We mould and assemble small household appliances, and supply a large appliance maker that sells under several brands. It needs a low robot that vacuums and mops hard floors in one pass, for people who cannot clean daily. It also wants ultraviolet treatment of the floor. We need 30,000 a year. Terms are reopened every year, so motors, cells and switches must be ordinary types with more than one source.

The robot works unattended among furniture, skirtings, stairs and pets, in dust and some water. It must stop at stairs. When lifted, it must stop its wheels and put out any harmful light. Owners empty the dust from above and clean or change worn parts at home. IEC 60335-2-2 applies.

It must fit the buyer's existing dock and cloth. The dock gives 19 V, 1 A through two sprung contacts, 80 mm apart and 120 mm ahead of the robot's centre. They land within areas of 18 by 15 mm, 10.5 mm above the floor. The dock guides the robot by infrared. The loop-backed cloth is 3 mm thick when wet.

We have no two-colour moulding press, and the line is staffed by hand.

| Need | Target or limit |
|---|---|
| Height, to pass under sofas | 90 mm at most |
| Body width, without anything that sweeps past it | 370 mm at most |
| Mass without water | 2.5 kg at most |
| Running time | 90 min |
| Recharge | 4 h at most |
| Sealed suction | 3,000 Pa |
| Dust room | 0.3 l at least |
| Water carried | 0.2 l |
| Sweeping past the body, each side | 5 mm at least |
| Speed | 0.2 m/s at least |
| Ramps, tank full | 5 degrees |
| Push that registers as an obstacle | 5 N at most |

**Design reasoning**

## What the brief loads

I allow 2.35 kg dry and 2.55 kg with water, or 25 N. Three cases matter most:

- **Ramp:** 25 × sin 5° = 2.2 N, plus the drag of cloth and bristles.
- **Knock:** at 0.27 m/s the full robot carries ½ × 2.55 × 0.27² = 0.09 J into a chair leg.
- **Full tank:** 0.2 kg of water lies about 100 mm behind the axle and tries to lift the nose.

## Fitting everything under 90 mm

The body is 330 mm across and 80 mm high. The wheels stand almost on the cross centre line, so it turns on the spot. A caster carries the nose.

| Choice | Taken | Alternative | Why it loses |
|---|---|---|---|
| Finding the way | Gyroscope and wheel counts | Laser turret | About 20 mm on an 80 mm body makes 100 mm |
| Pick-up | Plain suction slot, two side brushes | Driven roller | About 5 W more: 37.4 Wh / 27 W = 83 min |
| Wheel travel | Trailing arm, spring lying flat | Upright slide, spring above | Only 13 mm between tyre and shell for a 22 mm stroke |
| Water | Flat tank under the tail | Tank in the bin's place | No vacuuming while mopping |

The battery goes well forward, against the water, and the tail's walls are 1.8 mm instead of 2.4. Without ballast, I estimate the centre of mass 12 mm ahead of the axle when dry, and only 1 to 3 mm with a full tank. If it lies about 35 mm up, a 5 degree climb moves it back by 35 × tan 5° = 3 mm, and the tail would then lean on the cloth. A 0.15 kg steel block is therefore screwed down over the caster's socket, 115 mm ahead of the axle. With a full tank it brings the centre of mass to at least (2.4 × 1 + 0.15 × 115) / 2.55 = 7.7 mm ahead, or 4.7 mm on the climb. The dock's contacts, whose force is still to be measured, can push up with 25 × 7.7 / 120 = 1.6 N before the nose lifts. If they push harder, the block must grow; the mass limit leaves 0.15 kg.

## Wheels that keep their grip

The motor sits at the arm's pivot, 53 mm ahead of the axle, and swings with it. Three spur stages give 4 × 4 × 3.5 = 56 to 1. The motor's 4 mN m becomes 0.15 N m at about 70% efficiency, or 4.6 N at each 65 mm tyre. The pair gives 9.2 N, which leaves 7 N on the ramp for drag.

Each spring is stretched 34 mm: 0.24 × 34 + 1.5 = 9.7 N. With levers of 30 and 53 mm that is 5.5 N at the tyre. The pair's 11 N stays below the roughly 14 N that I estimate the body puts on the wheels without the tank. Stronger springs would lift it off its stops.

The tyre overhangs the inner bush by 9 mm and the bushes are 15 mm apart. A 12 N wheel load therefore puts 19 N on the inner bush, about 1 MPa over 6 × 3 mm.

The weak place is the last mesh. A 0.5 N m jam puts 34 N on a 4 mm wide tooth of module 0.7, about 37 MPa. The driver limits current to 0.65 A, about half of stall. Moist PA6 yields at roughly 45 MPa, so the pinion's life under repeated jams must be worked out; a wider tooth would help.

A cam on each arm releases a switch when the wheel hangs 17 mm down. Either switch stops the drives and puts out the lamp.

## Moving dust into the bin

The side brushes turn inward at 160 rpm. Their tips reach 103 + 71 = 174 mm from the centre line, 9 mm past the body. The 0.03 N m drive gives 0.4 N at the tips. Both gearmotors are alike; the left one's lead is crossed at its tags.

The slot narrows to 8 cm². At 6 l/s the air moves at 7 m/s, enough to lift sand; the flow through the filters is still to be measured. It goes up a duct, through a rubber flap into the bin, then through mesh and HEPA filters to the fan. The 57 mm impeller has a tip speed of 60 m/s at 20,000 rpm. With ρu² = 4,300 Pa it needs a pressure coefficient of 0.7 for 3,000 Pa.

The bin's end walls lean 3 degrees, so it wedges between two foam gaskets and lifts free of them. One bevelled corner lets it in only one way round.

## Touching furniture, seeing stairs

The bumper wraps the front half and moves 3 mm. A leaf spring holds it out with 2 to 2.5 N. Two optical switches trip at half travel, at 3 to 4 N. A knock at one side swings the bumper about the far post, so left and right can be told apart. The robot cannot stop in the remaining 1.5 mm, so posts and slots take the rest of the knock. Whether a single 4.4 mm post survives a knock at one side isn't shown; its strength must be calculated, and the post thickened if it falls short.

The nose cliff sensor looks down 36 mm ahead of the trailing caster's contact, which is 0.13 s at full speed. Two more stand near the wheels. A cliff sensor must be added behind each wheel for reversing; where it sees the floor past the tank's lip and the cloth has to be worked out.

## Water that comes off by hand

Two latches hold the tank's front and magnets its rear; two coned pegs place it. Felt wicks meter the water. I estimate 2 ml a minute, to be tested. The cloth hangs on two hook tapes, 3 mm above the floor.

## Materials and processes at 30,000 a year

This volume pays for moulds and stamping dies. Without a two-colour press, windows are glued in and tyres are stretched on.

| Pieces | Material | Process | What it asks of the shape |
|---|---|---|---|
| Chassis, shell, bumper, ducts, hoods | ABS | Injection moulding | Draft, rounded roots, few slides |
| Bin, tank halves | Clear or smoky ABS | Injection moulding; tank welded | Weld ridge 0.6 × 0.4 mm |
| Lens, key ring, sensor windows | PC | Injection moulding | Gates clear of the optics |
| Gear cases, caster fork, latches | Acetal | Injection moulding | Even walls |
| Gears | Acetal against PA6 | Injection moulding | Unlike plastics in every mesh |
| Tyres, V strip | TPE | Injection moulding | Tread grooves open to one side; barbed studs that strip off |
| Fill plug, air valve | Silicone | Rubber moulding | Two-plate parting |
| Charging pads | Nickelled brass | Stamping | Tabs folded after fitting |
| Bumper spring | Stainless spring steel | Stamping | Arms formed 6 degrees beyond their fitted angle |
| Axles; bushes | Stainless steel; bronze | Turning; sintering | Plain cylinders, one flat |
| Ballast | Zinc-plated steel | Sawing from 32 × 12 mm flat bar; drilling | All holes drilled from one side |
| Gaskets, felt | Foam, felt | Die cutting | Flat outlines |

## Bought parts and wiring

The pack is four 18650 cells, 14.4 V and 2.6 Ah. The 370-size wheel motors, rocker switch, 5.5 × 2.1 socket, magnets and screws are ordinary types. The fan, the brush gearmotors and the lamp with its quartz window are bought too, but second sources that fit the same mounts are still to be found. For the fan and the gearmotors, the need for more than one source is missed so far. The chassis mould must wait until two makes of fan and of gearmotor fit it. Second makes of the drop switch, with its 1.9 mm travel, and of the optical bump switch must be found too.

The main board lies over the battery bay, with side-entry sockets along its edges. Leads run round the bin's well, with slack at the wheel pivots and bumper. The display has a folded flat cable. Leads to display, bumper and battery are long enough to plug in beside the robot.

## Building and servicing

The wheel modules are built separately. Pads, cliff sensors, lamp, tub, caster and ballast go into the chassis, then brush drives, wheel modules, ducts, fan and board, mostly from above. The top shell takes six screws from below, the bumper strip eight. Two sizes of thread-forming screw do most of the fastening.

The owner lifts the lid and pulls out the bin by its handle. Its cover unclips to free the filters. Brushes and caster pull off by hand. The battery is behind two screws.

## Check against the brief

| Target | Verdict |
|---|---|
| Height 90 mm | Met: 80 mm |
| Width 370 mm | Met: 330 mm over the bumper |
| Mass 2.5 kg | 2.35 kg estimated, with 0.15 kg of ballast; to be weighed |
| 90 min | 37.4 Wh / 22 W = 102 min; to be tested. Fan, brushes and lamp are rated at 15 + 4 + 1.5 = 20.5 W, so wheels and electronics may draw 37.4 / 1.5 − 20.5 = 4.4 W at most; beyond that the pack must grow |
| Recharge 4 h | About 2.3 h at 16 W, plus taper; to be tested |
| 3,000 Pa | Fan's rating; seals to be tested |
| Dust 0.3 l | Met as volume: 149 × 51 × 44 mm = 0.33 l ahead of the filters. How much fills before dust blocks the flap is to be tested |
| Water 0.2 l | Room for just over 0.2 l, but if the tank is filled level, the rim of its filling hole traps about 30 ml of air. It must be tilted while filling; to be tested |
| Sweep 5 mm | Met: 9 mm |
| 0.2 m/s | Met: 0.27 m/s at 80 rpm |
| 5 degree ramp | 9.2 N against 2.2 N plus drag. With the ballast, the centre of mass stays 7.7 less 3 mm ahead of the axle, so the caster keeps at least 25 × 4.7 / 115 = 1.0 N. To be tested with a full tank |
| 5 N push | 3 to 4 N; friction to be tested |
| Dock and cloth | Sizes met: pads 80 mm apart, 120 mm ahead and 10.5 mm up, flat over 18.2 × 15 mm; 3 mm under the tapes. Infrared guidance, and contact pressure with a full tank, to be tested. No receiver for the dock's beam is in the model yet; one must be added, unless the obstacle sensors prove able to read it |
| Stop at stairs | To be tested going forward; missed in reverse, as no sensor looks behind |
| Ultraviolet treatment | Not shown: the floor passes the 8.5 mm lamp opening in 8.5 / 270 = 0.03 s. Dose and stray light must be worked out from the lamp's output |
| IEC 60335-2-2, stop when lifted, dust and splashes | To be tested |

The first of these weak spots waits for the dock's contact force. The water left behind and the bin's seal stay open too; the other two are accepted trade-offs:

- A full tank leaves as little as 25 × 7.7 / 115 = 1.7 N on the caster, so the dock's sprung contacts may still lift the nose.
- The tank's outlets stand 1.2 mm above its floor, so about 24 ml stays behind. If the buyer wants 0.2 l to reach the floor, they must sit lower.
- A slot lifts less from carpet than a roller would.
- Position drifts without a laser.
- The bin cover bows between its two catches. I estimate 0.4 to 0.8 mm of gasket squeeze all round, still to be tested. If it leaks, the cover needs a stiffer frame.

The model that follows has no rear cliff sensors yet. Its release waits for them, for trials with a full tank at a stair edge, on the ramp and in the dock, and for the second fan, gearmotor and switches.

design.py (build123d, millimetres) builds the pieces and their assembly, and ends with product, the parts list, where each made piece names the folder of its shop programs. Its other words: bodies: what moves as one, the first standing still; joins: how the copies of a body hold; joints: a tree, each at 0 in the pose drawn; stops: copies that meet at the end of a range; couples: gears, screws, belts and cables; followers: pushed along until they touch; rolls: how it runs on the floor; springs: their two ends; cables: drawn only; order: each copy with the way it comes from, and how far; show: about six seconds of the product at work; along: threaded on before the wire is fixed; bends: pressed aside as the other moves; limbs: a latch, tab or flap that bends as part of its piece; yearly: how many are made in a year; spec: the ratings, loads, sizes and flows of such a product; turn: leaves its place by turning; drives: what moves each axis; tools: tool points with their payload. Part 1 of 4:

FILE: design.py
"""Round robot vacuum and mop with a suction slot, two side brushes and a clip-on water tank.

It stands on its wheels as it works, nose toward -y. Bearings are angles from the nose toward +x.
Right is the +x side, as seen from the front. The mop cloth, the dock and the remote are separate articles.
"""

from functools import cache
from math import acos, asin, atan2, cos, degrees, hypot, pi, radians, sin, sqrt, tan

from build123d import *


def polar(r, angle, centre=(0, 0)):
    return centre[0] + r * cos(radians(angle)), centre[1] + r * sin(radians(angle))


def bearing(r, angle):
    return polar(r, angle - 90)


def pairs(*places):
    return [(side * x, y) for x, y in places for side in SIDES]


SIDES = (1, -1)

# Mouldings: walls, drafts and running play
WALL, SKIN, THIN, RIB = 2.4, 2, 1.6, 1.2
DRAFT, FINE, SHUT_OFF = 1, 0.6, 3
PLAY = 0.2
COVE, THIN_COVE, ROOT = 1.2, 0.8, 0.6  # inside radii of thick walls, thin walls and ribs
SOLE = 0.01  # how far the foot of a rounded rib or boss reaches into its wall

# Thread-forming screws 2.2 and 2.9: pilot, clearance hole, boss, counterbore
S_PILOT, S_HOLE, S_BOSS, S_SINK = 1.75, 2.5, 4.8, 4.6
L_PILOT, L_HOLE, L_BOSS = 2.3, 3.3, 6

# Knurled pins, their seats, and the chamfer of fitted holes
PIN_D, PIN_SEAT, LEAD_IN = 2, 1.97, 0.4

# Body
BODY_R, HEIGHT = 165, 80
BELLY, BELLY_R = 11, 140
FLOOR = BELLY + WALL
SLOPE_R, SLOPE_Z, LEDGE = 149.5, 18, 21.5
LEDGE_COVE = 2  # inside radii where the nose wall takes the bumper's knocks
NOSE_R, REAR_R, STEP_Y = 154, 162.5, 17
CREASE_AT, CREASE_R, CREASE_SLOPE = (0, 94), 200, 1.5  # the belly rises ahead of this arc
SEAM = 48
TAIL_Y, TAIL_WALL = 72, 1.8  # a light tail keeps the nose on its caster when the tank is full
TANK_BAY_Y, TANK_BAY_Z = 54.4, 17
TAIL_FLOOR = TANK_BAY_Z + TAIL_WALL
TOWERS = pairs((61, -113.5), (143.5, 25), (75, 128))  # the rear pair, under the tank
TOWER_BORE, TOWER_TOP = 9, 62
GRILLE_X = [10 + 5.4 * k for k in range(7)]
GRILLE_W, GRILLE_Z = 2, 31
EXHAUST_RIBS, MUFFLER, MUFFLER_R, MUFFLER_BEARING = (5.5, 45), (40, SEAM - TANK_BAY_Z - TAIL_WALL, 4), 158.2, 170.7
PORT_BEARING, PORT_Z, PORT_R, PORT_WALL, PORT_SIZE, SWITCH_AT, JACK_AT = 111, 34, 158.5, 2, (40, 17), -8, 11
ROCKER, ROCKER_HOLE = (19, 12.7), (19.4, 13)  # KCD1 rocker switch and its cut-out in a 2 mm panel

# Battery bay and charging pads
DOOR = (-56, 42, -106, -45)
DOOR_SCREWS = pairs((26, -99.5))
DOOR_TABS, DOOR_TAB_W = (-34, 20), 10
BAY, BAY_TOP = (-49.6, 38, -96, -56.8), 51.8
PACK, PACK_AT = (68, 38, 37), (-15, sum(BAY[2:]) / 2)  # four 18650 cells in a square bundle
PACK_PLUG_AT, PACK_SOCKET, PACK_PLUG = (27, PACK_AT[1]), (7, 11, 16), (5.8, 9.8, 6)
PACK_PAD = (60, 30, 2)
PADS, PAD_SIZE, PAD_T, PAD_Z = pairs((40, -120)), (20, 15), 0.5, BELLY - 0.5
PAD_PLINTH = (25, 22)
PAD_TAB_W, PAD_TAB_FOLD = 4, 3.5

# Suction slot, V strip and lamp
SLOT, SLOT_R, SLOT_LAND = (-33, 33, -39.5, -21), 7, 37
THROAT, THROAT_R, THROAT_Z, CHIMNEY_TOP = (-32.5, 32.5, -34.5, -21.3), 6, 18, 21.9  # 8 cm2, so that 6 l/s lift sand at 7 m/s
FUNNEL = [(-66, -42.5), (66, -42.5), (42, -17.5), (-42, -17.5)]
VEE, VEE_W, VEE_Z = [(-69, -35.5), (-43.5, -12.5), (43.5, -12.5), (69, -35.5)], 8.5, 7
BLADE_T = 1.4  # at its root; the blade wipes the floor
VEE_STUDS, STUD_D = [(0, -12.5), *pairs((31, -12.5), (64, -31))], 3
LAMP_Y, LAMP_OPENING, LAMP_GLASS = -2.7, (76, 8.5), (78.5, 10.5, 1)
LAMP_SCREWS, LAMP_SEAT, LAMP_TOP = pairs((49.5, 3)), 15, 21.9
LAMP_L, LAMP_D, LAMP_CAP = 74, 4, (7, 8, 6.9)
REFLECTOR_T = 0.3
INVERTER, INVERTER_AT = (16, 28, 8), (54.5, -83)

# Caster
CASTER, SOCKET_D, SOCKET_TOP, STEM_TOP = (0, -121.5), 45, 30.5, 40
FORK_R, FORK_Z, FORK_WAIST, FORK_TOP = 21.3, 6, 16, 28
TRAIL, ROLLER_D, ROLLER_W, ROLLER_CROWN = 7, 20, 19, 2
ROLLER_PIN_L, PIN_THROAT = 26, 1.7
STEM_D, STEM_GRIP, COLLAR_D, COLLAR_T, GROOVE_D, GROOVE_W = 4, 6, 7, 1.2, 3.2, 1.4
STEM_CORD = 0.8  # its O-ring squeezes through the bore and spreads above it
GROOVE_Z = COLLAR_T + STEM_TOP - SOCKET_TOP + 0.5  # the ring comes well clear of the bore
BALLAST, BALLAST_T, BALLAST_SCREWS = (-27.5, 27.5, -132, -100), 12, pairs((17, -119))  # 0.15 kg keeps the nose down on a ramp when the tank is full
BALLAST_TOP = SOCKET_TOP + WALL + BALLAST_T

# Side brushes
BRUSH, DISH_R, DISH_Z = (103, -90), 28.5, 13.5
HUB_D, HUB_Z, HUB_H, HUB_ARM, HUB_ARM_D = 23, 4, 8, 16.5, 5.4
TUFT_R, TUFT_ROOT, TUFT_D, TUFT_TIP_W, TUFT_DROOP, TUFT_Z = 71, 11, 3.2, 14, 20, 8.6
TUFT_T, TUFT_BEND_R = 1.5, 80  # the floor bends each tuft up by 13 mm
BRUSH_TURN = {1: -12, -1: 186}
BRUSH_SQUARE, BRUSH_SEAT, BRUSH_BARB, BRUSH_SLIT = 5, 6, 0.22, (2, 10)  # it pulls off with about 20 N
DRIVE_Z, DRIVE_H, DRIVE_OFFSET, DRIVE_EARS, DRIVE_EAR_Z = 16.5, 13, 24, [(14, 17), (14, -17)], 24
DRIVE_TURN = {1: 195, -1: -15}
DRIVE_TAGS = (6, -6)  # plus and minus tag, from the middle of the motor's end cap

# Cliff sensors
CLIFF_R, CLIFF_BEARINGS, CLIFF_Z = 150.4, (0, 75.3, -75.3), 15
CLIFF_EYE, CLIFF_WEDGE, CLIFF_PRISM = 7, 30, (4, 9.6, 3)  # each prism toes its beam in by 18 degrees
CLIFF_PANE = (0.8, 10.2, 3.7, 1)  # from, to, width, thickness
CLIFF_FRAME, CLIFF_BODY, CLIFF_NOSE, CLIFF_STEP, CLIFF_H = (28, 10.6), (24.6, 7.4), (23, 6), 2.5, 12

# Bumper
BUMPER_TRAVEL, BUMPER_Z, BUMPER_TOP, BUMPER_WALL = 3, 21, 66, 2.8
BUMPER_GAP = 4.2  # a knock on one side takes that end back by 3.9
BUMPER_END = STEP_Y - BUMPER_GAP + (SEAM - BUMPER_Z) * tan(radians(FINE))
BUMPER_LEAN = 0.55
BUMPER_SCREWS = pairs(*[bearing(160, a) for a in (9.4, 35.5, 65, 86.5)])
STRIP_R, STRIP_T = 153, 2.5
WINDOW_Z, WINDOW_HALF = 50, 62
RIM_R, RIM_TOP, RIM_ROUND, LAP = 155, 79, 8, 1.5
POST, POST_D, POST_H = (102, -117.3), 4.4, 3.6  # two posts run in slots; a knock on one side swings the bumper about the other post
BUMPER_YAW = round(degrees(BUMPER_TRAVEL / (2 * POST[0])), 2)
KEEPERS = ((15.5, 24.5, 2.9), (46, 59.5, 2.4), (89.5, 95, 2))  # between two bearings, and how far the bumper comes in there
SHELF_Z, SHELF_T = LEDGE + WALL + 0.1, 2
OPTO_Y, OPTO_Z, OPTO_PITCH, OPTO_FOOT = -124, 25, 19, 2
VANE_X, VANE_Y, VANE_Z, VANE_H = 70, OPTO_Y - BUMPER_TRAVEL / 2, 29, 6  # they cut the beams at half travel, and touch nothing
LEAF_T, LEAF_W, LEAF_Z, LEAF_Y, LEAF_BEND_R = 0.3, 10, 31, -156.2, 2.3
LEAF_FLAT, LEAF_ARM, LEAF_KINK, LEAF_SCREW, LEAF_SEAT = 6.5, 32.5, 1.9, (0, -138), 44
LEAF_FREE = 6  # degrees that each arm is formed further than it sits: 2 N hold the bumper on its stops
EYE_R, EYE_HALF, EYE_Z = (152.8, 161.8), 56, 63  # obstacle sensor strip
EYE_PAIRS, EYE_PART_R, EYE_APART = (-51, -28, 0, 28, 51), 158.8, 1.4  # bearings; a pair's parts stand so many degrees aside
BLINKER, BLINKER_R = (16.4, 9.8), (156, 162.2)  # width and height of a pair's black hood, and its reach
EYE_LEAD = 7  # bearing of its socket
EYE_SCREWS = pairs(bearing(157.8, 14), bearing(157.8, 42))

# Top
SHELL_R, SHELL_ROUND = 152, 9
TRAY_X, TRAY_R, TRAY_Y, TRAY_Z, TRAY_CORNER = 90.5, 151, 1.5, 74, 10
DISPLAY, DISPLAY_R, LENS_R, PANEL_R, PANEL_Y = (0, -91), 48, 29, 54, -79.8
PANEL_BLEND = 6
PANEL_SCREWS, PANEL_SEAT = pairs((68, -92), (42, -134)), TRAY_Z - 1.2
BEZEL_FLANGE, BEZEL_PEGS, PEG_D = (50.2, 1.2), [bearing(47.8, a) for a in (90, -110)], 2.5  # it fits one way only
BEZEL_FLOOR, DISPLAY_BOARD_R, DISPLAY_BOARD_TOP = 76, 44, 72
KEYS, KEY_D = [bearing(38.5, a) for a in (0, 33, -33, 162, -162)], 8
DISPLAY_SCREWS = [bearing(38.5, a) for a in (75, -75, 180)]
DISPLAY_LEAD = (9, -37)
HINGE_Y, HINGE_Z, HINGE_R, HINGE_W, LID_Y, LID_OPEN = -75.6, 76.4, 2.4, 9, -77.7, 95  # hinge
HINGE_RIBS, LID_RIBS, HINGE_SEAT = (64, 72), (-27, 74, 111), 5
HEEL_L, HEEL_T, HEEL_TIP, HEEL_ROOT = 14, 2.8, (-14, -2), (-3, -6.5)  # heels under the front panel stop the open lid
NOTCH_W, NOTCH_Y, NOTCH_FLARE = 30, 139, 9
SOUND_HOLES = [(-58 - 4.5 * i, -66 + 4.5 * k) for i in range(3) for k in range(2)]  # over the buzzer
MAGNET_AT, MAGNET_D, MAGNET_H = (0, 128), 6, 2

# Dust bin and air path
BIN, BIN_Z, BIN_TOP, BIN_LEAN = (-77, 77, -13, 63), 23.5, 68.5, 3
BIN_KEY = 18  # one bevelled corner, so that the bin goes in one way only
TUB_T, TUB_TOP, TUB_PEGS, TUB_PEG_D, TUB_FEET = 1.4, 52.5, pairs((56, 46)), 3, pairs((22, 14))
TUB_Z = BIN_Z - TUB_T
WELL_BOTTOM, WELL_GAP, WELL_ENDS, WELL_LEAN = 49.5, 0.5, 3, 2.6
INLET_W, INLET_Z, OUTLET_W, OUTLET_Z = 56, (43, 57), 52, (53, 65)
GASKET_T, GASKET_SET, GASKET_LAND = 3, 2.1, 3
DUCT_Z, DUCT_EAR_Z, DUCT_TOP, DUCT_SCREWS = 18.4, 22, 60, pairs((42, -30))
FILTER_W, FILTER_H, FILTER_Y, MESH_T, HEPA_T, FILTER_LAND, FILTER_SEAL = 100, 42, 41, 3, 10, 3, 2.1
FLAP_T, FLAP_ROOT, FLAP_OPEN, CATCH_W, CATCH_Y, CATCH_Z = 1, INLET_Z[1] + 1, 60, 16, 30, 57
COVER_SEAL_W, BIN_RIM, COVER_RIBS, COVER_RIB_H = 3, BIN_TOP - 1.3, (10, 36), 12
COVER_Z = BIN_RIM + GASKET_SET
COVER_RIB_T, COVER_FRAME, COVER_FRAME_H, CATCH_RIB_H = 1.4, (-50, 50, -10.5, 60.5), 6.5, 3  # ribs on the cover's top keep its edges down on the gasket
HANDLE_X, HANDLE_Y, HANDLE_REACH, HANDLE_W, HANDLE_T = 41, 25, 28, 5, 4
HANDLE_Z = COVER_Z + THIN + HANDLE_T / 2
FAN, FAN_H, FAN_R, FAN_EYE = (0, 103), 18, 36, 30
FAN_EARS, FAN_OUTLET = [polar(44, a) for a in (135, 215, 325)], (12, 38, 40)
FAN_DUCT_Z = OUTLET_Z[0] - THIN
FAN_Z = FAN_DUCT_Z - GASKET_SET - FAN_H
GROMMET_D, GROMMET_NECK, GROMMET_BORE, GROMMET_LIP, FAN_SHOULDER = 9, 6, 4, 1.5, 4.7

# Water tank
TANK_R, TANK_Y, TANK_Z, TANK_TOP = 160, 55, 3.6, 16.9  # it holds 0.2 l; the wet cloth fills the 3 mm under its tapes
TANK_WALL, WELD_RIDGE = 1.4, (0.6, 0.4)
TANK_JOINT, TANK_FLOOR = TANK_TOP - TANK_WALL, TANK_Z + TANK_WALL
LIP, LIP_Z, LIP_RIBS, LIP_PITCH = (-140.6, 140.6, 36.5, 56), 7.5, 23, 11.5
LIP_PIPS = pairs((137.5, 42))
TANK_PEGS, PEG_H, PEG_CONE, GUIDE = pairs((53.5, 105.5)), 10, 4, 1  # cones and chamfers lead the tank in from 3 mm aside
TANK_MAGNETS = pairs((55, 136))  # they carry its rear
OUTLETS, OUTLET_SIZE, FELT_SIZE = [(x, 81.5) for x in (-54.5, 0, 54.5)], (12, 6), (148, 22)
TAPE_R, TAPE_W, TAPE_SPAN, TAPE_BEARING = 145.8, 15.5, 43, 147
VALVE_AT, VALVE_SIZE, VALVE_BORE = (0, 146.7), (18, 15), 8
VALVE_SCREWS, VALVE_SEAT, VALVE_EAR_T = pairs((11.8, VALVE_AT[1])), TANK_Z + 2, 0.6
FILL_AT, FILL_D, FILL_BORE = (110, 88), 22, 14
FILL_TAB, FILL_TAB_W, FILL_TAB_TURN = 14, 8, 125
BAFFLE_X, BAFFLE_R = 85.5, 131
LATCH_X, LATCH_Y, LATCH_HEEL, LATCH_TRAVEL = 97.5, (56.9, 66.3), 131.5, 3
LATCH_MID, LATCH_WINDOW, HOOK_X, HOOK_W = sum(LATCH_Y) / 2, (117, 130.5), 114.8, 5
LATCH_SPRING_D, LATCH_SPRING_Z, BARB_Z = 5, 10, TANK_BAY_Z + WALL + 0.1
LATCH_TOP = TANK_JOINT - WELD_RIDGE[1] - PLAY

# Wheel modules: arm coordinates run from the pivot to the axle, up, and outboard from the case's inner face
WHEEL_D, TYRE_W, TYRE_GAP, RIM_D, TREAD, LUGS = 65, 19, 1, 54, 2.2, 22
TYRE_STRETCH = 0.022  # on its hub
SPOKE_T, SPOKE_TOP = 1.3, 11
ARM_X, ARM_W, ARM_SPLIT, PIVOT_Y, PIVOT_Z, ARM_DROP = 116, 16, 12.5, -54, 30, 24

# Gear train, axle and motor
STAGES = [(0.5, 14, 56), (0.5, 14, 56), (0.7, 12, 42)]  # module, pinion, wheel; 56 to 1
SHIFT, BACKLASH, GEAR_RISE = 0.3, 0.15, 4
CENTRES = [m * (a + b) / 2 for m, a, b in STAGES]
FIRST = (sqrt(CENTRES[0] ** 2 - GEAR_RISE**2), GEAR_RISE)
SECOND = (FIRST[0] + CENTRES[1], GEAR_RISE)
AXLE = (SECOND[0] + sqrt(CENTRES[2] ** 2 - GEAR_RISE**2), 0)
ARM_TILT = degrees(asin((WHEEL_D / 2 - PIVOT_Z) / AXLE[0]))
CASE_R = (12.9, 16.8, 17.8)
CASE_SCREWS, CASE_BOSS = [(37, -15), (45.5, 19), (6, 18)], 6.6
FIRST_Z, SECOND_Z, FINAL_Z = (2.2, 5.2, 9.4), (6.1, 9.1, 13.9), (5.2, 9.9, 11.7, 13.9)
SLEEVE_Z, SLEEVE_D, SLEEVE_BORE = (2.2, 13.9), 5, 2.1  # the hubs of both compound gears run the whole width of the case
PINION_Z, PINION_W, SHAFT_FLAT = 2, 4.5, 0.6
AXLE_D, AXLE_Z, AXLE_FLAT, FLAT_L, AXLE_THREAD, AXLE_TAP = 6, (-14, 14.7), 2.2, 10.9, 2.5, 6.5
BUSH_D, BUSH_SEAT, BUSH_L, BUSH_Z = 9, 8.91, 3, (-3, 11.9)  # the case is of acetal, which bears this stretch in the bushes' oil
MOTOR_D, MOTOR_L, MOTOR_BOSS, MOTOR_SCREWS = 24.4, 30.8, 6.4, [(0, 8.5), (0, -8.5)]  # face of a 370 can motor

# Wheel wells
TRUNNION_D, TRUNNION_L = 8, 4
HORN_L, HORN_W, HORN_EYE = 34, 6, 31
WELL_TYRE, WELL_ARM, WELL_FRONT = (94.5, 116.5, -38.5, 32.4), (112, 133.2, -52, 17.8), -68.2
HOOD_SCREWS, HOOD_EARS = [(88.5, -17), (123, 24), (122, -74.4)], (180, 90, 270)  # and the way each ear points
EAR_W, EAR_L, GUSSET_H = 10.4, 4.4, 12
STOP_AT = polar(hypot(*CASE_SCREWS[1]), ARM_TILT + degrees(atan2(*CASE_SCREWS[1][::-1])), (PIVOT_Y, PIVOT_Z))
HOOD_ROOF = STOP_AT[1] + CASE_BOSS / 2
HOOD_TOP = HOOD_ROOF + THIN
DROP_SWITCH, DROP_X, DROP_STROKE = (5.8, 12.8, 6.5), 122, (-0.5, 1.4)
CAM_R, CAM_FALL, CAM_DWELL = 24, 1.8, 16  # the switch opens near 19 degrees, when the wheel hangs 17 mm down
CAM_POCKET = [(-5.1, 12, 1), (2.4, 15.4, 0.8), (1.6, 18, 2), (2.2, 22.2, 0.8), (-3.6, 22, 2), (-6.2, 19.8, 1)]  # it leaves a full wall toward the gears
DROP_PINS = (-3, 2)
DROP_SCREW = (DROP_X, PIVOT_Y + 2 + DROP_SWITCH[1] / 2 + L_BOSS / 2 + PLAY)
SPRING_X, SPRING_D, SPRING_POST = ARM_X + (ARM_SPLIT + ARM_W) / 2, 7, 11.3
HORN_TIP = polar(HORN_EYE, 90 + ARM_DROP / 2, (PIVOT_Y, PIVOT_Z))
SPRING_Y = HORN_TIP[0] + HORN_W / 2 + 0.9
SPRING_L = round(SPRING_POST - SPRING_Y, 1)

# Main board
BOARD, BOARD_Z, BOARD_T = (-72, 64, -106, -44), 59, 1.6
BOARD_SCREWS = [(x, y) for x in (-46, 33) for y in (-87, -59)]
# Side-entry sockets: edge, place along it, ways
SOCKETS = {
    "left wheel": ("rear", -61, 6), "left drop": ("rear", -47, 2), "lamp": ("rear", -37, 2), "fan": ("rear", -26, 4),
    "jack": ("rear", 15, 2), "switch": ("rear", 24, 2), "right drop": ("rear", 39, 2), "right wheel": ("rear", 53, 6),
    "left bump": ("front", -45, 3), "eyes": ("front", -26, 8), "nose cliff": ("front", -8, 4), "display": ("front", 9, 6), "pads": ("front", 24, 2), "right bump": ("front", 45, 3),
    "left brush": ("left", -99, 2), "left cliff": ("left", -88, 4),
    "right brush": ("right", -99, 2), "right cliff": ("right", -88, 4), "battery": ("right", -72, 3),
}


# Sketches and features


def rect(x0, x1, y0, y1, r=0):
    with BuildSketch(mode=Mode.PRIVATE) as sketch:
        with Locations(((x0 + x1) / 2, (y0 + y1) / 2)):
            RectangleRounded(abs(x1 - x0), abs(y1 - y0), r) if r else Rectangle(abs(x1 - x0), abs(y1 - y0))
    return sketch.sketch


def plates(w, h, places=((0, 0),), r=0):
    with BuildSketch(mode=Mode.PRIVATE) as sketch:
        with Locations(*places):
            RectangleRounded(w, h, r) if r else Rectangle(w, h)
    return sketch.sketch


def discs(d, places=((0, 0),)):
    with BuildSketch(mode=Mode.PRIVATE) as sketch:
        with Locations(*places):
            Circle(d / 2)
    return sketch.sketch


def ovals(w, h, places=((0, 0),)):
    with BuildSketch(mode=Mode.PRIVATE) as sketch:
        with Locations(*places):
            SlotOverall(w, h)
    return sketch.sketch


def figure(points):
    """A polygon; a third number rounds that corner."""
    with BuildSketch(mode=Mode.PRIVATE) as sketch:
        Polygon(*[p[:2] for p in points], align=None)
        for x, y, r in (p for p in points if len(p) == 3):
            fillet(sketch.vertices().sort_by_distance((x, y, 0))[0], r)
    return sketch.sketch


def link(a, b, da, db=None):
    """Two circles and the tangents between them."""
    db = db or da
    way = degrees(atan2(b[1] - a[1], b[0] - a[0]))
    spread = degrees(acos((da - db) / 2 / hypot(b[0] - a[0], b[1] - a[1])))
    with BuildSketch(mode=Mode.PRIVATE) as sketch:
        with BuildLine():
            first = ThreePointArc(*[polar(da / 2, way + t, a) for t in (spread, 180, -spread)])
            second = ThreePointArc(*[polar(db / 2, way + t, b) for t in (-spread, 0, spread)])
            Line(first @ 1, second @ 0)
            Line(second @ 1, first @ 0)
        make_face()
    return sketch.sketch


def sector(r0, r1, a0, a1):
    """A ring between two bearings."""
    with BuildSketch(mode=Mode.PRIVATE) as sketch:
        with BuildLine():
            inner, outer = (ThreePointArc(*[bearing(r, a) for a in (a0, (a0 + a1) / 2, a1)]) for r in (r0, r1))
            Line(inner @ 0, outer @ 0)
            Line(inner @ 1, outer @ 1)
        make_face()
    return sketch.sketch


def grown(outline, by):
    with BuildSketch(mode=Mode.PRIVATE) as sketch:
        add(outline)
        offset(amount=by)
    return sketch.sketch


def both(outline):
    """The outline and its mirror image on the other side of the robot."""
    with BuildSketch(mode=Mode.PRIVATE) as sketch:
        add(outline)
        mirror(about=Plane.YZ)
    return sketch.sketch


def prism(sketch, z0, z1, lean=DRAFT, on=Plane.XY):
    """The sketch extruded from z0 to z1; its sides lean in by the draft on the way."""
    base = on.offset(z0)
    solids = extrude(base * sketch, z1 - z0, dir=on.z_dir, mode=Mode.PRIVATE).solids()
    if lean:
        sides = lambda solid: [f for f in solid.faces() if abs(f.normal_at().dot(on.z_dir)) < 0.5]
        solids = [s.draft(sides(s), base, lean if z1 > z0 else -lean) for s in solids]
    return Part(solids)


def spun(profile, at=(0, 0)):
    """A profile of (radius, height) revolved about an upright axis."""
    return Pos(*at) * revolve(Plane.XZ.rotated((0, 0, 90)) * figure(profile), Axis.Z, mode=Mode.PRIVATE)


def pad(sketch, z0, z1, lean=DRAFT, on=Plane.XY):
    add(prism(sketch, z0, z1, lean, on))


def pocket(sketch, z0, z1, lean=DRAFT, on=Plane.XY):
    add(prism(sketch, z0, z1, lean, on), mode=Mode.SUBTRACT)


def edges_at(body, z):
    return body.edges().filter_by(lambda e: all(abs((e @ t).Z - z) < 0.001 for t in (0, 0.3, 0.7)))


def rounded(body, z, r):
    """The body with its edges at a height rounded."""
    return Part([solid.fillet(r, edges_at(solid, z)) for solid in body.solids()])


def arched(body, r):
    """The body with the long edges of its curved side rounded."""
    return Part([solid.fillet(r, [e for e in solid.edges() if e.geom_type == GeomType.ELLIPSE and e.length > 20]) for solid in body.solids()])


def softened(outline, r):
    """The outline with all its corners rounded."""
    return Sketch([face.fillet_2d(r, face.vertices()) for face in outline.faces()])


def hollow(sketch, mouth, floor, r, lean=DRAFT):
    """A pocket whose walls meet its floor in a radius."""
    cut(rounded(prism(sketch, mouth, floor, lean), floor, r))


def rooted(sketch, foot, top, r, lean=DRAFT):
    """A rib or boss with a radius at its foot. Its sole lies just within the wall that it stands on."""
    way, bodies = 1 if top > foot else -1, []
    level = foot - way * SOLE
    for face in sketch.faces():
        body = (prism(grown(face, 1.5 * r), level, level - way * 0.4, 0) + prism(face, level, top, lean)).solid()
        bodies.append(body.fillet(r, [e for e in edges_at(body, level) if (Pos(0, 0, level) * face).distance_to(e @ 0.5) < r / 2]))
    return bodies


def bore(d, places, z0, z1, on=Plane.XY):
    pocket(discs(d, places), z0, z1, 0, on)


def pilot(d, places, mouth, bottom):
    """A drafted hole for a thread-forming screw; d holds a little way in."""
    pocket(discs(d + 0.08, places), mouth, bottom, FINE)


def lead_in(d, places, mouth, way):
    """A chamfer at the mouth of a hole that runs up (way = 1) or down from it."""
    pocket(discs(d + 2 * LEAD_IN * tan(radians(30)), places), mouth, mouth + way * (LEAD_IN + 0.1), 30)


def cut(*solids):
    add([s for solid in solids for s in solid.solids()], mode=Mode.SUBTRACT)


def facing(angle, r=0, z=0):
    """A place on a bearing, with -y pointing outward."""
    return Rot(0, 0, angle) * Pos(0, -r, z)


ACROSS = Plane.YZ  # sketches of (y, z), extruded along x
AHEAD = Plane.XZ  # sketches of (x, z), extruded toward the nose


# Chassis


@cache
def belly(t, top=SEAM):
    """The chassis's outer body, t inside its skin."""
    flat = [(0, BELLY + t), (BELLY_R - t / 3, BELLY + t)]
    cove = [LEDGE_COVE] if t == WALL else []
    front = [(SLOPE_R - t, SLOPE_Z + t / 2, *cove), (SLOPE_R + 0.1 - t, LEDGE + t), (NOSE_R - t, LEDGE + t, *cove), (NOSE_R + 0.3 - t, top), (0, top)]
    rear = [(REAR_R - 2 - t / 2, 17.5 + 0.8 * t), (REAR_R - 0.5 - t, 19 + 0.4 * t), (REAR_R - t, top), (0, top)]
    with BuildPart() as body:
        add(spun(flat + rear))
        add(prism(rect(-BODY_R, BODY_R, STEP_Y + t, BODY_R), top, 0), mode=Mode.INTERSECT)
        add(spun(flat + front))
        rise = 60 * tan(radians(CREASE_SLOPE))
        cut(spun([(CREASE_R - 60, BELLY + t - rise), (CREASE_R + 60, BELLY + t - rise), (CREASE_R + 60, BELLY + t + rise)], CREASE_AT))
        tank_bay = rect(-BODY_R, BODY_R, TANK_BAY_Y - t - 0.2, BODY_R + 5)
        hollow(tank_bay, 5, TANK_BAY_Z + t, THIN_COVE)
        if cove:
            cut(*rooted(grown(tank_bay, -0.2), FLOOR, TANK_BAY_Z, COVE))
        pad(discs(2 * (14 - t), pairs(BRUSH)), LEDGE + 1 + t, DISH_Z + t - 0.5, 3)
        cut(*[spun([(0, 9), (DISH_R + t, 9), (DISH_R + t, BELLY + t - 0.5), (DISH_R - 3 + t / 2, DISH_Z + t, 4), (0, DISH_Z + t)], at) for at in pairs(BRUSH)])
        pocket(grown(figure(FUNNEL), t + 0.4), BELLY - 1, BELLY + 1 + t, 0)
        frame = plates(CLIFF_FRAME[0] - 1.3 * t, CLIFF_FRAME[1] - 1.3 * t, r=3 - t / 2)
        add([facing(a, CLIFF_R) * prism(frame, CLIFF_Z + t * 1.25, top, -FINE) for a in CLIFF_BEARINGS])
    return body.part


@cache
def wheel_well():
    """Plan of the right wheel's well at the height of the pivot."""
    (x0, x1, y0, y1), (a0, a1, b0, b1), saddle = WELL_TYRE, WELL_ARM, ARM_X - 0.4
    return figure([(x0, y0, 1), (a0, y0), (a0, b0), (saddle, b0), (saddle, WELL_FRONT, 1), (a1, WELL_FRONT, 3.6), (a1, b1, 2), (x1, b1), (x1, y1, 1), (x0, y1, 1)])


def arm_cradle():
    """The room that the pivot end of a wheel arm sweeps, seen along the pivot."""
    pivot, r = (PIVOT_Y, PIVOT_Z), CASE_R[0] + 0.35
    low = polar(r, -90 - ARM_DROP, pivot)
    end = polar(12, -ARM_DROP, low)
    return discs(2 * r, [pivot]) + figure([pivot, low, end, (end[0], PIVOT_Z)])


def saddles(side):
    """Seats of the motor can and of the trunnion, on which a wheel arm swings."""
    pivot = [(PIVOT_Y, PIVOT_Z)]
    return [prism(discs(MOTOR_D + 0.3, pivot), side * (ARM_X - 8), side * (ARM_X + 1), 0, ACROSS), prism(discs(TRUNNION_D + 0.3, pivot), side * (ARM_X + ARM_W), side * (ARM_X + ARM_W + TRUNNION_L + 1), 0, ACROSS)]


def door_outline(gap):
    x0, x1, y0, y1 = DOOR
    return rect(x0 - gap, x1 + gap, y0 - gap, y1 + gap, 8) - discs(SOCKET_D + 2 * (RIB - gap), [CASTER])


def drive_place(side):
    return Pos(side * BRUSH[0], BRUSH[1], DRIVE_Z) * Rot(0, 0, DRIVE_TURN[side])


def port(along=0):
    """The flat seat of switch and socket in the side wall, z outward."""
    return Plane(facing(PORT_BEARING, PORT_R, PORT_Z) * Pos(along, 0, 0) * Rot(90 + DRAFT, 0, 0))


def port_openings(depth=5):
    """The seat, with the cut-outs of the rocker switch and of an M8 panel socket."""
    holes = plates(*ROCKER_HOLE, [(SWITCH_AT, 0)]) + discs(8.2, [(JACK_AT, 0)])
    return prism(plates(*PORT_SIZE, r=3), 0, depth, -4, port()) + prism(holes, -PORT_WALL - 0.3, 0, 0, port())


DRIVE_SCREWS = [tuple((drive_place(side) * Pos(*ear)).position)[:2] for side in SIDES for ear in DRIVE_EARS]
FAN_SCREWS = [(FAN[0] + x, FAN[1] + y) for x, y in FAN_EARS]
OPTO_SCREWS = pairs((VANE_X - OPTO_PITCH / 2, OPTO_Y), (VANE_X + OPTO_PITCH / 2, OPTO_Y))
PAD_SLOTS = [(x + side * (PAD_SIZE[0] - PAD_T) / 2, y) for x, y in PADS for side in SIDES]


def keeper_plan():
    """Lugs of the chassis between the bumper's strip and its shelves. They carry it and keep it from rising."""
    return both(Sketch() + [sector(NOSE_R - 1, BODY_R - BUMPER_WALL - 0.4 - comes_in, a0, a1) for a0, a1, comes_in in KEEPERS])


def post_slots(by=0):
    """Their ends are the bumper's stops. The far post takes a side load, so each slot has more play inboard."""
    x, y, play = POST[0] - 0.15, POST[1], 0.45
    return both(link((x, y + play - 0.05), (x, y + BUMPER_TRAVEL - play + 0.05), POST_D + 2 * (play + by)))


def nozzle(t):
    """The slot narrows to the throat of the chimney; t outside its bore."""
    with BuildPart() as funnel:
        for outline, z in ((rect(*SLOT, SLOT_R), BELLY + 1), (rect(*THROAT, THROAT_R), THROAT_Z)):
            with BuildSketch(Plane.XY.offset(z)):
                add(grown(outline, t) if t else outline)
        loft(ruled=True)
        pad(throat(t), THROAT_Z, CHIMNEY_TOP, FINE)
    return funnel.part


def chimney():
    """The nozzle's wall, with a radius at its foot and a rounded rim for the duct's socket."""
    foot = FLOOR + 1 - SOLE
    with BuildPart(mode=Mode.PRIVATE) as wall:
        add(rounded(nozzle(THIN), CHIMNEY_TOP, ROOT))
        pad(grown(rect(*SLOT, SLOT_R), THIN + 1.5), foot, FLOOR, 0)
        fillet(wall.faces().filter_by(lambda f: abs(f.center().Z - foot) < 0.001)[0].inner_wires()[0].edges(), THIN_COVE)
    return wall.part


def throat(t):
    x0, x1, y0, y1 = THROAT
    return rect(x0 - t, x1 + t, y0 - t, y1 + t, THROAT_R + t)


def hook_slots(by=0):
    half = HOOK_W / 2 + 0.4 + by
    return both(rect(HOOK_X - LATCH_TRAVEL - 0.8 - by, LATCH_WINDOW[0] + 0.35 + by, LATCH_MID - half, LATCH_MID + half))


def floor_ribs(foot):
    """Stiffening under the bin and round the fan, in plan at the height of its foot."""
    half = RIB / 2 + 0.1 - (foot - FLOOR) * tan(radians(FINE))
    across = [rect(0, x, y - half, y + half) for x, y in ((BODY_R, 38), (BODY_R, 72))] + [rect(48, BODY_R, y - half, y + half) for y in (96, 118)]
    along = [rect(x - half, x + half, y, BODY_R) for x, y in ((66, 38), (98, 38))]
    return both(Sketch() + across + along)


@cache
def chassis_openings():
    """Notches and openings of the chassis that widen upward."""
    notch = lambda outline, z: prism(outline, z, SEAM + 1, -SHUT_OFF)
    return [
        notch(plates(GRILLE_W, 12, [(x, sqrt((REAR_R - 1) ** 2 - x * x)) for x in GRILLE_X]), GRILLE_Z),
        notch(plates(4.4, 9, pairs((VANE_X, -136))), VANE_Z - 1.5),
        notch(plates(LEAF_W + PLAY, 6, [(0, LEAF_Y + 1)]), LEAF_SEAT - 2),
        prism(rect(BAY[1] - 4, BAY[1] + 4, -80, -68), BAY_TOP - 16, BAY_TOP + 3, -SHUT_OFF),
        prism(both(wheel_well() & rect(0, BODY_R, WELL_ARM[2] + 0.2, BODY_R)), PIVOT_Z + 1, BELLY - 1, FINE),
        prism(plates(DOOR_TAB_W + 1, 6.8, [(x, DOOR[3] - 0.7) for x in DOOR_TABS]), FLOOR, FLOOR + 3, 0),
    ]


@cache
def make_chassis():
    with BuildPart() as chassis:
        # Battery bay with the main board's bosses, caster socket, suction chimney
        add(rooted(grown(door_outline(PLAY), WALL), FLOOR, FLOOR + WALL, THIN_COVE, 0))
        add(rooted(grown(rect(*BAY, 1.5), WALL), FLOOR + WALL, BAY_TOP + WALL, COVE, FINE))
        add(rooted(discs(S_BOSS + 0.2, BOARD_SCREWS), BAY_TOP + WALL, BOARD_Z, THIN_COVE))
        pad(discs(S_BOSS + 0.6, DOOR_SCREWS), FLOOR, 21)
        add(rooted(discs(SOCKET_D + 2 * THIN, [CASTER]), FLOOR, SOCKET_TOP + WALL, COVE))
        add(rooted(discs(STEM_D + 4, [CASTER]), SOCKET_TOP + WALL, STEM_TOP, THIN_COVE))
        add(rooted(discs(S_BOSS + 0.4, [LEAF_SCREW]), SOCKET_TOP + WALL, LEAF_SEAT, THIN_COVE))
        add(rooted(discs(L_BOSS + 0.2, BALLAST_SCREWS), SOCKET_TOP + WALL, BALLAST_TOP - WALL - PLAY, ROOT, FINE))
        add(chimney())
        add(rooted(discs(L_BOSS, DUCT_SCREWS), FLOOR + 1, DUCT_EAR_Z, THIN_COVE))
        # Wheel wells and the bosses of their hoods
        add(rooted(both(grown(wheel_well(), THIN + 0.2)), FLOOR, PIVOT_Z, THIN_COVE, FINE))
        pad(plates(TRUNNION_L - 1, TRUNNION_D + 4, pairs((WELL_ARM[1] + 1.5, PIVOT_Y))), FLOOR - 1, PIVOT_Z, FINE)
        add(rooted(discs(L_BOSS + 0.2, pairs(*HOOD_SCREWS)), FLOOR, PIVOT_Z, ROOT, FINE))
        # Screw towers, and seats of the brush drives, sensors, lamp, tub and fan
        add(rooted(discs(TOWER_BORE + 2 * THIN + 0.4, TOWERS[:4]), FLOOR, TOWER_TOP + 1, COVE, FINE))
        add(rooted(discs(TOWER_BORE + 2 * THIN + 0.3, TOWERS[4:]), TAIL_FLOOR, TOWER_TOP + 1, THIN_COVE, FINE))
        add(rooted(discs(TOWER_BORE + 2 * THIN, TANK_PEGS), TAIL_FLOOR, FAN_DUCT_Z - 8, THIN_COVE, FINE))
        add(rooted(discs(L_BOSS + 0.2, TANK_PEGS), FAN_DUCT_Z - 8, FAN_DUCT_Z, THIN_COVE))
        pad(discs(MAGNET_D + 3, TANK_MAGNETS), TANK_BAY_Z + 1, TANK_BAY_Z + MAGNET_H + THIN, 0)
        add(rooted(discs(L_BOSS, DRIVE_SCREWS), DISH_Z + WALL, DRIVE_EAR_Z, ROOT, FINE))
        pad(discs(S_BOSS + 0.2, OPTO_SCREWS), FLOOR - 1, OPTO_Z)
        add([facing(a, CLIFF_R) * prism(plates(CLIFF_FRAME[0] + 0.4, CLIFF_FRAME[1] + 0.4, r=3), CLIFF_Z, CLIFF_Z + CLIFF_H - 1, FINE) for a in CLIFF_BEARINGS])
        pad(discs(11, LAMP_SCREWS), FLOOR - 1, LAMP_SEAT, 0)
        add(rooted(plates(RIB + 0.2, 10, TUB_FEET), FLOOR, TUB_Z, ROOT, FINE))
        add(rooted(discs(L_BOSS, TUB_PEGS), FLOOR, TUB_Z, THIN_COVE))
        for foot, y0, y1 in ((FLOOR, 0, TANK_BAY_Y), (TANK_BAY_Z + WALL, TANK_BAY_Y - WALL + 1, TAIL_Y), (TAIL_FLOOR, TAIL_Y, BODY_R)):
            add([ribs & prism(rect(-BODY_R, BODY_R, y0, y1), 0, HEIGHT, 0) for ribs in rooted(floor_ribs(foot), foot, TUB_Z, ROOT, FINE) if ribs.bounding_box().min.Y < y1])
        add(rooted(discs(L_BOSS + 0.4, FAN_SCREWS), TAIL_FLOOR, FAN_Z - GROMMET_LIP, THIN_COVE))
        add(rooted(plates(THIN, 40, [(x, FAN[1] + FAN_OUTLET[2] + 18) for x in EXHAUST_RIBS]), TAIL_FLOOR, SEAM - 1, ROOT, FINE))
        add(facing(PORT_BEARING) * prism(rect(-25, 25, -REAR_R, PORT_WALL - PORT_R + 0.28), TANK_BAY_Z + 1, SEAM - 3))
        add(belly(WALL / 2, HEIGHT), mode=Mode.INTERSECT)
        tail = belly(TAIL_WALL, SEAM + 1) & prism(rect(-BODY_R, BODY_R, TAIL_Y, BODY_R), 0, HEIGHT, 0)
        add(belly(0) - belly(WALL, SEAM + 1) - tail)
        pad(plates(*PAD_PLINTH, PADS, 2.5), BELLY + 1.6, BELLY, 0)
        pad(keeper_plan(), LEDGE + WALL, LEDGE, 0)
        pad(post_slots(THIN), LEDGE, BUMPER_Z + POST_H + 2)
        # Rooms open to the floor
        pocket(door_outline(PLAY), BELLY - 1, FLOOR, 0)
        hollow(rect(*BAY, 1.5), FLOOR - 1, BAY_TOP, 1, FINE)
        pad(plates(THIN, 9, [(PACK_AT[0] + PACK[0] / 2 + 1.1, y) for y in (BAY[2] + 3.5, BAY[3] - 3.5)]), BAY_TOP + 0.5, BAY_TOP - 28, FINE)
        hollow(discs(SOCKET_D, [CASTER]), BELLY - 1, SOCKET_TOP, COVE)
        cut(nozzle(0))
        pocket(rect(-SLOT_LAND, SLOT_LAND, FUNNEL[0][1], FUNNEL[2][1]), BELLY, BELLY + 1.3, 0)
        pocket(post_slots(), LEDGE, BUMPER_Z + POST_H + 0.4, FINE)
        hollow(discs(TOWER_BORE, TOWERS), BELLY - 1, TOWER_TOP - WALL, THIN_COVE, FINE)
        hollow(discs(TOWER_BORE, TANK_PEGS), TANK_BAY_Z - 1, FAN_DUCT_Z - 10, THIN_COVE, FINE)
        pocket(plates(*LAMP_OPENING, [(0, LAMP_Y)], 1), BELLY - 1, FLOOR, 0)
        bore(7.5, LAMP_SCREWS, BELLY - 1, FLOOR)
        bore(MAGNET_D + 0.1, TANK_MAGNETS, TANK_BAY_Z - 1, TANK_BAY_Z + MAGNET_H)
        # Rooms and openings toward the top
        cut(prism(both(wheel_well() & rect(0, BODY_R, -BODY_R, WELL_ARM[2] + 3)), PIVOT_Z + 1, BELLY, FINE) & belly(WALL, SEAM + 1))
        cut(prism(arm_cradle(), -BODY_R, BODY_R, 0, ACROSS) & prism(both(rect(ARM_X - 0.35, ARM_X + ARM_W + 0.45, -BODY_R, 0)), LEDGE + WALL + 1, BELLY, FINE))
        cut(*chassis_openings(), *saddles(1), *saddles(-1))
        pocket(plates(LAMP_GLASS[0] + 0.5, LAMP_GLASS[1] + 0.5, [(0, LAMP_Y)]), FLOOR - LAMP_GLASS[2], FLOOR + 0.5, 0)
        cliff = prism(plates(CLIFF_BODY[0] + 0.4, CLIFF_BODY[1] + 0.4, r=1.9), CLIFF_Z + CLIFF_STEP, SEAM + 1, -FINE) + prism(plates(*CLIFF_NOSE, r=1.5), CLIFF_Z - 1, CLIFF_Z + 3, 0)
        cut(*[facing(a, CLIFF_R) * cliff for a in CLIFF_BEARINGS])
        pocket(plates(PAD_SIZE[0] + 3, PAD_TAB_W + 3, PADS), FLOOR, FLOOR + 2, 0)
        pocket(plates(PAD_T + 0.7, PAD_TAB_W + 0.4, PAD_SLOTS), BELLY - 1, FLOOR + 0.5, 0)
        pocket(plates(PACK_SOCKET[0] + PLAY, PACK_SOCKET[1] + PLAY, [PACK_PLUG_AT]), BAY_TOP, BAY_TOP + WALL, 0)
        pocket(hook_slots(), TANK_BAY_Z - 1, TANK_BAY_Z + 3, 0)
        pocket(hook_slots(GUIDE) + discs(TOWER_BORE + 2 * GUIDE, TANK_PEGS), TANK_BAY_Z, TANK_BAY_Z + GUIDE + 0.2, 45)
        # Holes
        bore(STEM_D + PLAY, [CASTER], SOCKET_TOP - 1, STEM_TOP + 1)
        lead_in(STEM_D + PLAY, [CASTER], SOCKET_TOP, 1)
        bore(9, pairs(BRUSH), BELLY, DRIVE_Z)
        bore(STUD_D, VEE_STUDS, BELLY - 1, FLOOR + 2)
        pocket(discs(TUB_PEG_D, TUB_PEGS), TUB_Z, FLOOR, FINE)
        bore(L_HOLE, TOWERS, TOWER_TOP - 3, TOWER_TOP + 1)
        bore(L_BOSS + 0.3, TOWERS, TOWER_TOP, TOWER_TOP + 2)
        bore(S_HOLE, LAMP_SCREWS, BELLY, LAMP_SEAT + 1)
        pilot(S_PILOT, DOOR_SCREWS, FLOOR, 19.6)
        pilot(S_PILOT, BOARD_SCREWS, BOARD_Z, BAY_TOP + 1.4)
        pilot(S_PILOT, [LEAF_SCREW], LEAF_SEAT, SOCKET_TOP + WALL)
        pilot(L_PILOT, BALLAST_SCREWS, BALLAST_TOP - WALL - PLAY, SOCKET_TOP + WALL)
        pilot(S_PILOT, OPTO_SCREWS, OPTO_Z, OPTO_Z - 5.5)
        pilot(L_PILOT, DUCT_SCREWS, DUCT_EAR_Z, FLOOR + 0.6)
        pilot(L_PILOT, pairs(*HOOD_SCREWS[:2]), PIVOT_Z, FLOOR + 0.6)
        pilot(L_PILOT, pairs(HOOD_SCREWS[2]), PIVOT_Z, DISH_Z + 2.8)
        pilot(L_PILOT, DRIVE_SCREWS, DRIVE_EAR_Z, DISH_Z + 2.8)
        pilot(L_PILOT, FAN_SCREWS, FAN_Z - GROMMET_LIP, TANK_BAY_Z + 1.6)
        pilot(L_PILOT, TANK_PEGS, FAN_DUCT_Z, FAN_DUCT_Z - 11)
        cut(port_openings())
    return chassis.part


@cache
def make_battery_door():
    with BuildPart() as door:
        pad(door_outline(0), FLOOR, BELLY, 0)
        pad(plates(DOOR_TAB_W, 3.5, [(x, DOOR[3] + 0.15) for x in DOOR_TABS]), FLOOR, FLOOR + 1.5, 0)
        bore(S_HOLE, DOOR_SCREWS, BELLY, FLOOR)
        bore(S_SINK, DOOR_SCREWS, BELLY, BELLY + 1)
    return door.part


@cache
def make_charging_pad(folded=True):
    """A shallow bridge whose two tabs pass through the belly and are folded over inside it."""
    half, top = PAD_SIZE[0] / 2, FLOOR - PAD_Z
    straight = top + PAD_T / 2 + PAD_TAB_FOLD + PAD_T / 2 - 0.16
    inner, outer = PAD_T * 0.8, PAD_T * 1.8
    if folded:
        tab = [(half, top + PAD_T, PAD_T + 0.05), (half - PAD_T - PAD_TAB_FOLD, top + PAD_T), (half - PAD_T - PAD_TAB_FOLD, top), (half - PAD_T, top, 0.05)]
    else:
        tab = [(half, straight), (half - PAD_T, straight)]
    with BuildPart() as contact:
        pad(both(figure([(0, 0), (half, 0, outer), *tab, (half - PAD_T, PAD_T, inner), (0, PAD_T)])), -PAD_TAB_W / 2, PAD_TAB_W / 2, 0, AHEAD)
        pad(plates(PAD_SIZE[0] - 2 * outer, PAD_SIZE[1], r=1), 0, PAD_T, 0)
    return contact.part


@cache
def make_v_strip():
    """A bar with a thin blade along its front edge. The blade ends where the side brushes sweep."""
    with BuildPart() as strip:
        with BuildSketch(mode=Mode.PRIVATE) as plan:
            with BuildLine():
                FilletPolyline(*VEE, radius=VEE_W)
                offset(amount=VEE_W / 2)
            make_face()
        pad(plan.sketch, BELLY, VEE_Z, 4)
        fillet(strip.edges().group_by(Axis.Z)[0], 1.5)
        blade = (grown(plan.sketch, -0.4) - grown(plan.sketch, -0.4 - BLADE_T)) & figure(VEE)
        pad(blade - discs(2 * TUFT_R + 2, pairs(BRUSH)), BELLY - 1, 0, 1.5)
        pocket(grown(plan.sketch, -2.4) - plates(STUD_D + 0.8, 2 * VEE_W, VEE_STUDS), BELLY, VEE_Z + 2, 4)
        pocket(discs(2.4, VEE_STUDS), VEE_Z, VEE_Z + 0.8, 10)
        pad(discs(STUD_D + 0.1, VEE_STUDS), BELLY, FLOOR + 0.1, 0)
        add([spun([(0, FLOOR), (STUD_D / 2, FLOOR), (STUD_D / 2 + 0.5, FLOOR + 0.2), (STUD_D / 2 - 0.6, FLOOR + 2.2), (0, FLOOR + 2.2)], at) for at in VEE_STUDS])
    return strip.part


def lead_notches():
    return prism(plates(5, 3, pairs((LAMP_L / 2 + 1, LAMP_Y - 1.5))), FLOOR, FLOOR + 5, SHUT_OFF + 1)


def lamp_arms():
    return both(link((LAMP_L / 2 - 1, LAMP_Y + 3), LAMP_SCREWS[0], 3))


@cache
def make_lamp_holder():
    """The trough that clamps the lamp on its window."""
    room = plates(LAMP_L + 0.8, LAMP_CAP[1] + 0.6, [(0, LAMP_Y)], 1)
    with BuildPart() as holder:
        pad(grown(room, THIN), FLOOR, LAMP_TOP)
        pad(lamp_arms(), LAMP_SEAT, LAMP_SEAT + 3, 0)
        pad(discs(S_BOSS + 0.4, LAMP_SCREWS), LAMP_SEAT, LAMP_TOP)
        hollow(room, FLOOR, FLOOR + LAMP_CAP[2], THIN_COVE)
        cut(lead_notches())
        pilot(S_PILOT, LAMP_SCREWS, LAMP_SEAT, LAMP_TOP)
    return holder.part


@cache
def make_cliff_holder():
    """Two black tunnels, whose partition runs from the board to the outer face. Its shoulder is sealed into the chassis with hot melt."""
    (p0, p1, p_w), (x0, x1, pane_w, pane_t), floor = CLIFF_PRISM, CLIFF_PANE, CLIFF_STEP + RIB
    with BuildPart() as holder:
        pad(plates(CLIFF_NOSE[0] - PLAY, CLIFF_NOSE[1] - PLAY, r=1.4), CLIFF_STEP, 0, FINE)
        pad(plates(*CLIFF_BODY, r=1.7), CLIFF_STEP, CLIFF_H, -FINE)
        pocket(both(rect(p0 - 0.4, CLIFF_BODY[0] / 2 - RIB, -2.5, 2.5, 0.6)) + plates(2 * (p0 - 0.4 - RIB), 5, r=0.6), floor, CLIFF_H, -FINE)
        pocket(both(rect(p0 - 0.1, p1 + 0.1, -p_w / 2 - 0.1, p_w / 2 + 0.1)), pane_t, floor)
        pocket(both(rect(x0 - 0.1, x1 + 0.1, -pane_w / 2 - 0.1, pane_w / 2 + 0.1, 0.7)), 0, pane_t)
    return holder.part

@cache
def make_cliff_window():
    """An infrared-clear pane with a prism on its back. The beams of a pair cross on the floor and part 35 mm below it."""
    (p0, p1, p_w), (x0, x1, pane_w, pane_t) = CLIFF_PRISM, CLIFF_PANE
    peak = pane_t + (p1 - p0) * tan(radians(CLIFF_WEDGE))
    with BuildPart() as window:
        pad(figure([(p0, pane_t), (p1, pane_t), (p0, peak)]), -p_w, p_w, 0, AHEAD)
        add(prism(rect(p0, p1, -p_w / 2, p_w / 2), pane_t, peak), mode=Mode.INTERSECT)
        pad(rect(x0, x1, -pane_w / 2, pane_w / 2, 0.6), 0, pane_t, 0)
    return window.part


# Caster


@cache
def make_caster_fork():
    """A domed cup with the roller's pocket off its centre. The roller's pin clicks into two open slots."""
    def dome(t, top):
        with BuildPart() as body:
            for z, r, y in ((FORK_Z + t, 14.4 - t / 2, TRAIL - 0.5), (ROLLER_D / 2 + t * 0.7, 16.6 - t * 0.8, TRAIL - 2.5), (FORK_WAIST + t / 2, FORK_R - t, 0)):
                with BuildSketch(Plane.XY.offset(z)), Locations((0, y)):
                    Circle(r)
            loft(ruled=True)
            pad(discs(2 * (FORK_R - t)), FORK_WAIST + t / 2, top, -DRAFT)
        return body.part

    roof = ROLLER_D + 1
    half, r = ROLLER_W / 2 + 0.5, ROLLER_D / 2 + 0.8
    with BuildSketch(mode=Mode.PRIVATE) as barrel:
        with BuildLine():
            rear, front = (ThreePointArc(*[(x, TRAIL + side * y) for x, y in ((-half, r - ROLLER_CROWN), (0, r), (half, r - ROLLER_CROWN))]) for side in SIDES)
            Line(rear @ 0, front @ 0)
            Line(rear @ 1, front @ 1)
        make_face()
        fillet(barrel.vertices(), 1.2)
    room = barrel.sketch
    with BuildPart() as fork:
        pad(rect(-half - THIN, half + THIN, TRAIL - r - THIN, FORK_R + 5, 4), FORK_Z, roof + THIN)
        pad(plates(2 * FORK_R, 4.8, [(0, TRAIL)]), FORK_Z, ROLLER_D / 2 + 2.6)
        pad(discs(STEM_D + 4), roof, SOCKET_TOP - COLLAR_T)
        add(dome(THIN / 2, SOCKET_TOP), mode=Mode.INTERSECT)
        add(dome(0, FORK_TOP) - dome(THIN, FORK_TOP + 1))
        corners = edges_at(fork.part, roof + THIN) + edges_at(fork.part, FORK_WAIST + THIN / 2)
        fillet([e for e in corners if e.geom_type == GeomType.CIRCLE and e.length > 20], THIN_COVE)
        fillet([e for e in edges_at(fork.part, FORK_Z + THIN) if e.geom_type == GeomType.LINE and e.length > 10], ROOT - 0.1)
        hollow(room, FORK_Z - 1, roof, THIN_COVE)
        bore(STEM_D - 0.05, [(0, 0)], SOCKET_TOP - COLLAR_T - STEM_GRIP - 0.7, SOCKET_TOP)
        lead_in(STEM_D, [(0, 0)], SOCKET_TOP - COLLAR_T, -1)
        mouth = figure([(-1.4, FORK_Z), (1.4, FORK_Z), (PIN_THROAT / 2, ROLLER_D / 2 - 1.2), (PIN_THROAT / 2, ROLLER_D / 2), (-PIN_THROAT / 2, ROLLER_D / 2), (-PIN_THROAT / 2, ROLLER_D / 2 - 1.2)])
        slot = Pos(TRAIL, 0) * (mouth + discs(PIN_SEAT, [(0, ROLLER_D / 2)]))
        cut(prism(slot, -FORK_R, FORK_R, 0, ACROSS) & prism(plates(ROLLER_PIN_L + 0.8, 10, [(0, TRAIL)]), FORK_Z, roof))
    return fork.part


@cache
def make_caster_roller():
    half, r = ROLLER_W / 2, ROLLER_D / 2
    with BuildPart() as roller:
        with BuildSketch(Plane.XZ):
            with BuildLine():
                crown = ThreePointArc((r - ROLLER_CROWN, -half), (r, 0), (r - ROLLER_CROWN, half))
                Polyline(crown @ 1, (0, half), (0, -half), crown @ 0)
            make_face()
        revolve()
        for side in SIDES:
            pocket(discs(2 * r - 6.4) - discs(PIN_D + 2.8), side * half, side * 0.7, FINE)
            pocket(discs(PIN_D + PLAY), 0, side * half, -FINE)
    return roller.part


def stem_profile():
    r, top = STEM_D / 2, GROOVE_Z + GROOVE_W + 2
    return [(0, -STEM_GRIP), (r - 0.4, -STEM_GRIP), (r, 0.6 - STEM_GRIP), (r, 0), (COLLAR_D / 2, 0, 0.3), (COLLAR_D / 2, COLLAR_T, 0.3), (r, COLLAR_T), (r, top - 0.6), (r - 0.4, top), (0, top)]


@cache
def make_caster_stem():
    """Headed pin: knurled foot, thrust collar, journal, and the groove of the ring that lets the caster be pulled out by hand. z = 0 under the collar."""
    with BuildPart() as stem:
        add(spun(stem_profile()))
        pocket(discs(COLLAR_D) - discs(GROOVE_D), GROOVE_Z, GROOVE_Z + GROOVE_W, 0)
    return stem.part


@cache
def make_ballast():
    """A block of flat bar on the roof of the caster's socket. It fits over the stem's boss and two screw bosses; z = 0 on the roof."""
    with BuildPart() as ballast:
        pad(rect(*BALLAST), 0, BALLAST_T, 0)
        bore(STEM_D + 7, [CASTER], 0, BALLAST_T)
        bore(L_BOSS + 2, BALLAST_SCREWS, 0, BALLAST_T - WALL)
        bore(L_HOLE, BALLAST_SCREWS, 0, BALLAST_T)
    return ballast.part


# Side brushes


def tuft_place(k):
    """The root of a tuft in its hub, x level and outward."""
    return Rot(0, 0, 120 * k) * Pos(TUFT_ROOT, 0, TUFT_Z - HUB_Z)


DROOP = Rot(0, TUFT_DROOP, 0)


def brush_barbs():
    """Two ramped ridges at the tip of the split square shaft, and their seat in the hub."""
    half = BRUSH_SQUARE / 2
    return prism(both(figure([(0, 0), (half - 0.1, 0), (half + BRUSH_BARB, 0.8), (half + BRUSH_BARB, 1.3), (half - 0.1, 2), (0, 2)])), -1.5, 1.5, 0, AHEAD)


@cache
def make_brush_hub():
    """Moulded over the roots of its three tufts."""
    waist = TUFT_Z - HUB_Z
    with BuildPart() as hub:
        pad(discs(HUB_D), waist, 0)
        fillet(hub.edges().group_by(Axis.Z)[0], 1)
        pad(discs(HUB_D), waist, HUB_H)
        arm = (DROOP * prism(discs(HUB_ARM_D), -1.2, HUB_ARM, 0, ACROSS)) & prism(rect(-5, HUB_ARM - TUFT_ROOT, -5, 5), -10, HUB_H - waist, 0)
        add([tuft_place(k) * arm for k in range(3)])
        pocket(discs(HUB_D - 2 * THIN), HUB_H, THIN)
        pad(discs(BRUSH_SQUARE + 4.6), 1, HUB_H)
        pocket(plates(BRUSH_SQUARE - 0.05, BRUSH_SQUARE - 0.05, r=0.8), BRUSH_SEAT - HUB_Z, HUB_H, 0)
        cut(Pos(0, 0, BRUSH_SEAT - HUB_Z) * brush_barbs())
        cut(*[tuft_place(k) * DROOP * prism(discs(TUFT_D), 0, 10, 0, ACROSS) for k in range(3)])
    return hub.part


@cache
def make_tuft(bent=True):
    """A fan of nylon bristles, fused at the root. It is straight as made; the floor bends its outer half level."""
    length, neck, strands = TUFT_R - TUFT_ROOT, HUB_ARM - TUFT_ROOT + 2, 9
    pitch = TUFT_TIP_W / strands
    tips = []
    for k in range(strands):
        y = (k - (strands - 1) / 2) * pitch
        tips += [(length, y - 0.44 * pitch), (length, y + 0.44 * pitch), (length * 0.55, (y + pitch / 2) * 0.62)]
    fan = figure([(neck - 2, -1.3), *tips[:-1], (neck - 2, 1.3)])
    with BuildPart() as tuft:
        if bent:
            slope, half = tan(radians(TUFT_DROOP)), TUFT_T / 2 / cos(radians(TUFT_DROOP))
            low, high = -TUFT_Z, TUFT_T - TUFT_Z
            side = figure([(0, -half), ((-half - low) / slope, low, TUFT_BEND_R + TUFT_T), (length, low), (length, high), ((half - high) / slope, high, TUFT_BEND_R), (0, half)])
            add(prism(fan, low, TUFT_T, 0) & prism(side, -TUFT_TIP_W, TUFT_TIP_W, 0, AHEAD))
        else:
            add(DROOP * prism(fan, -TUFT_T / 2, TUFT_T / 2, 0))
        add(DROOP * prism(discs(TUFT_D), 0, neck, 0, ACROSS))
    return tuft.part
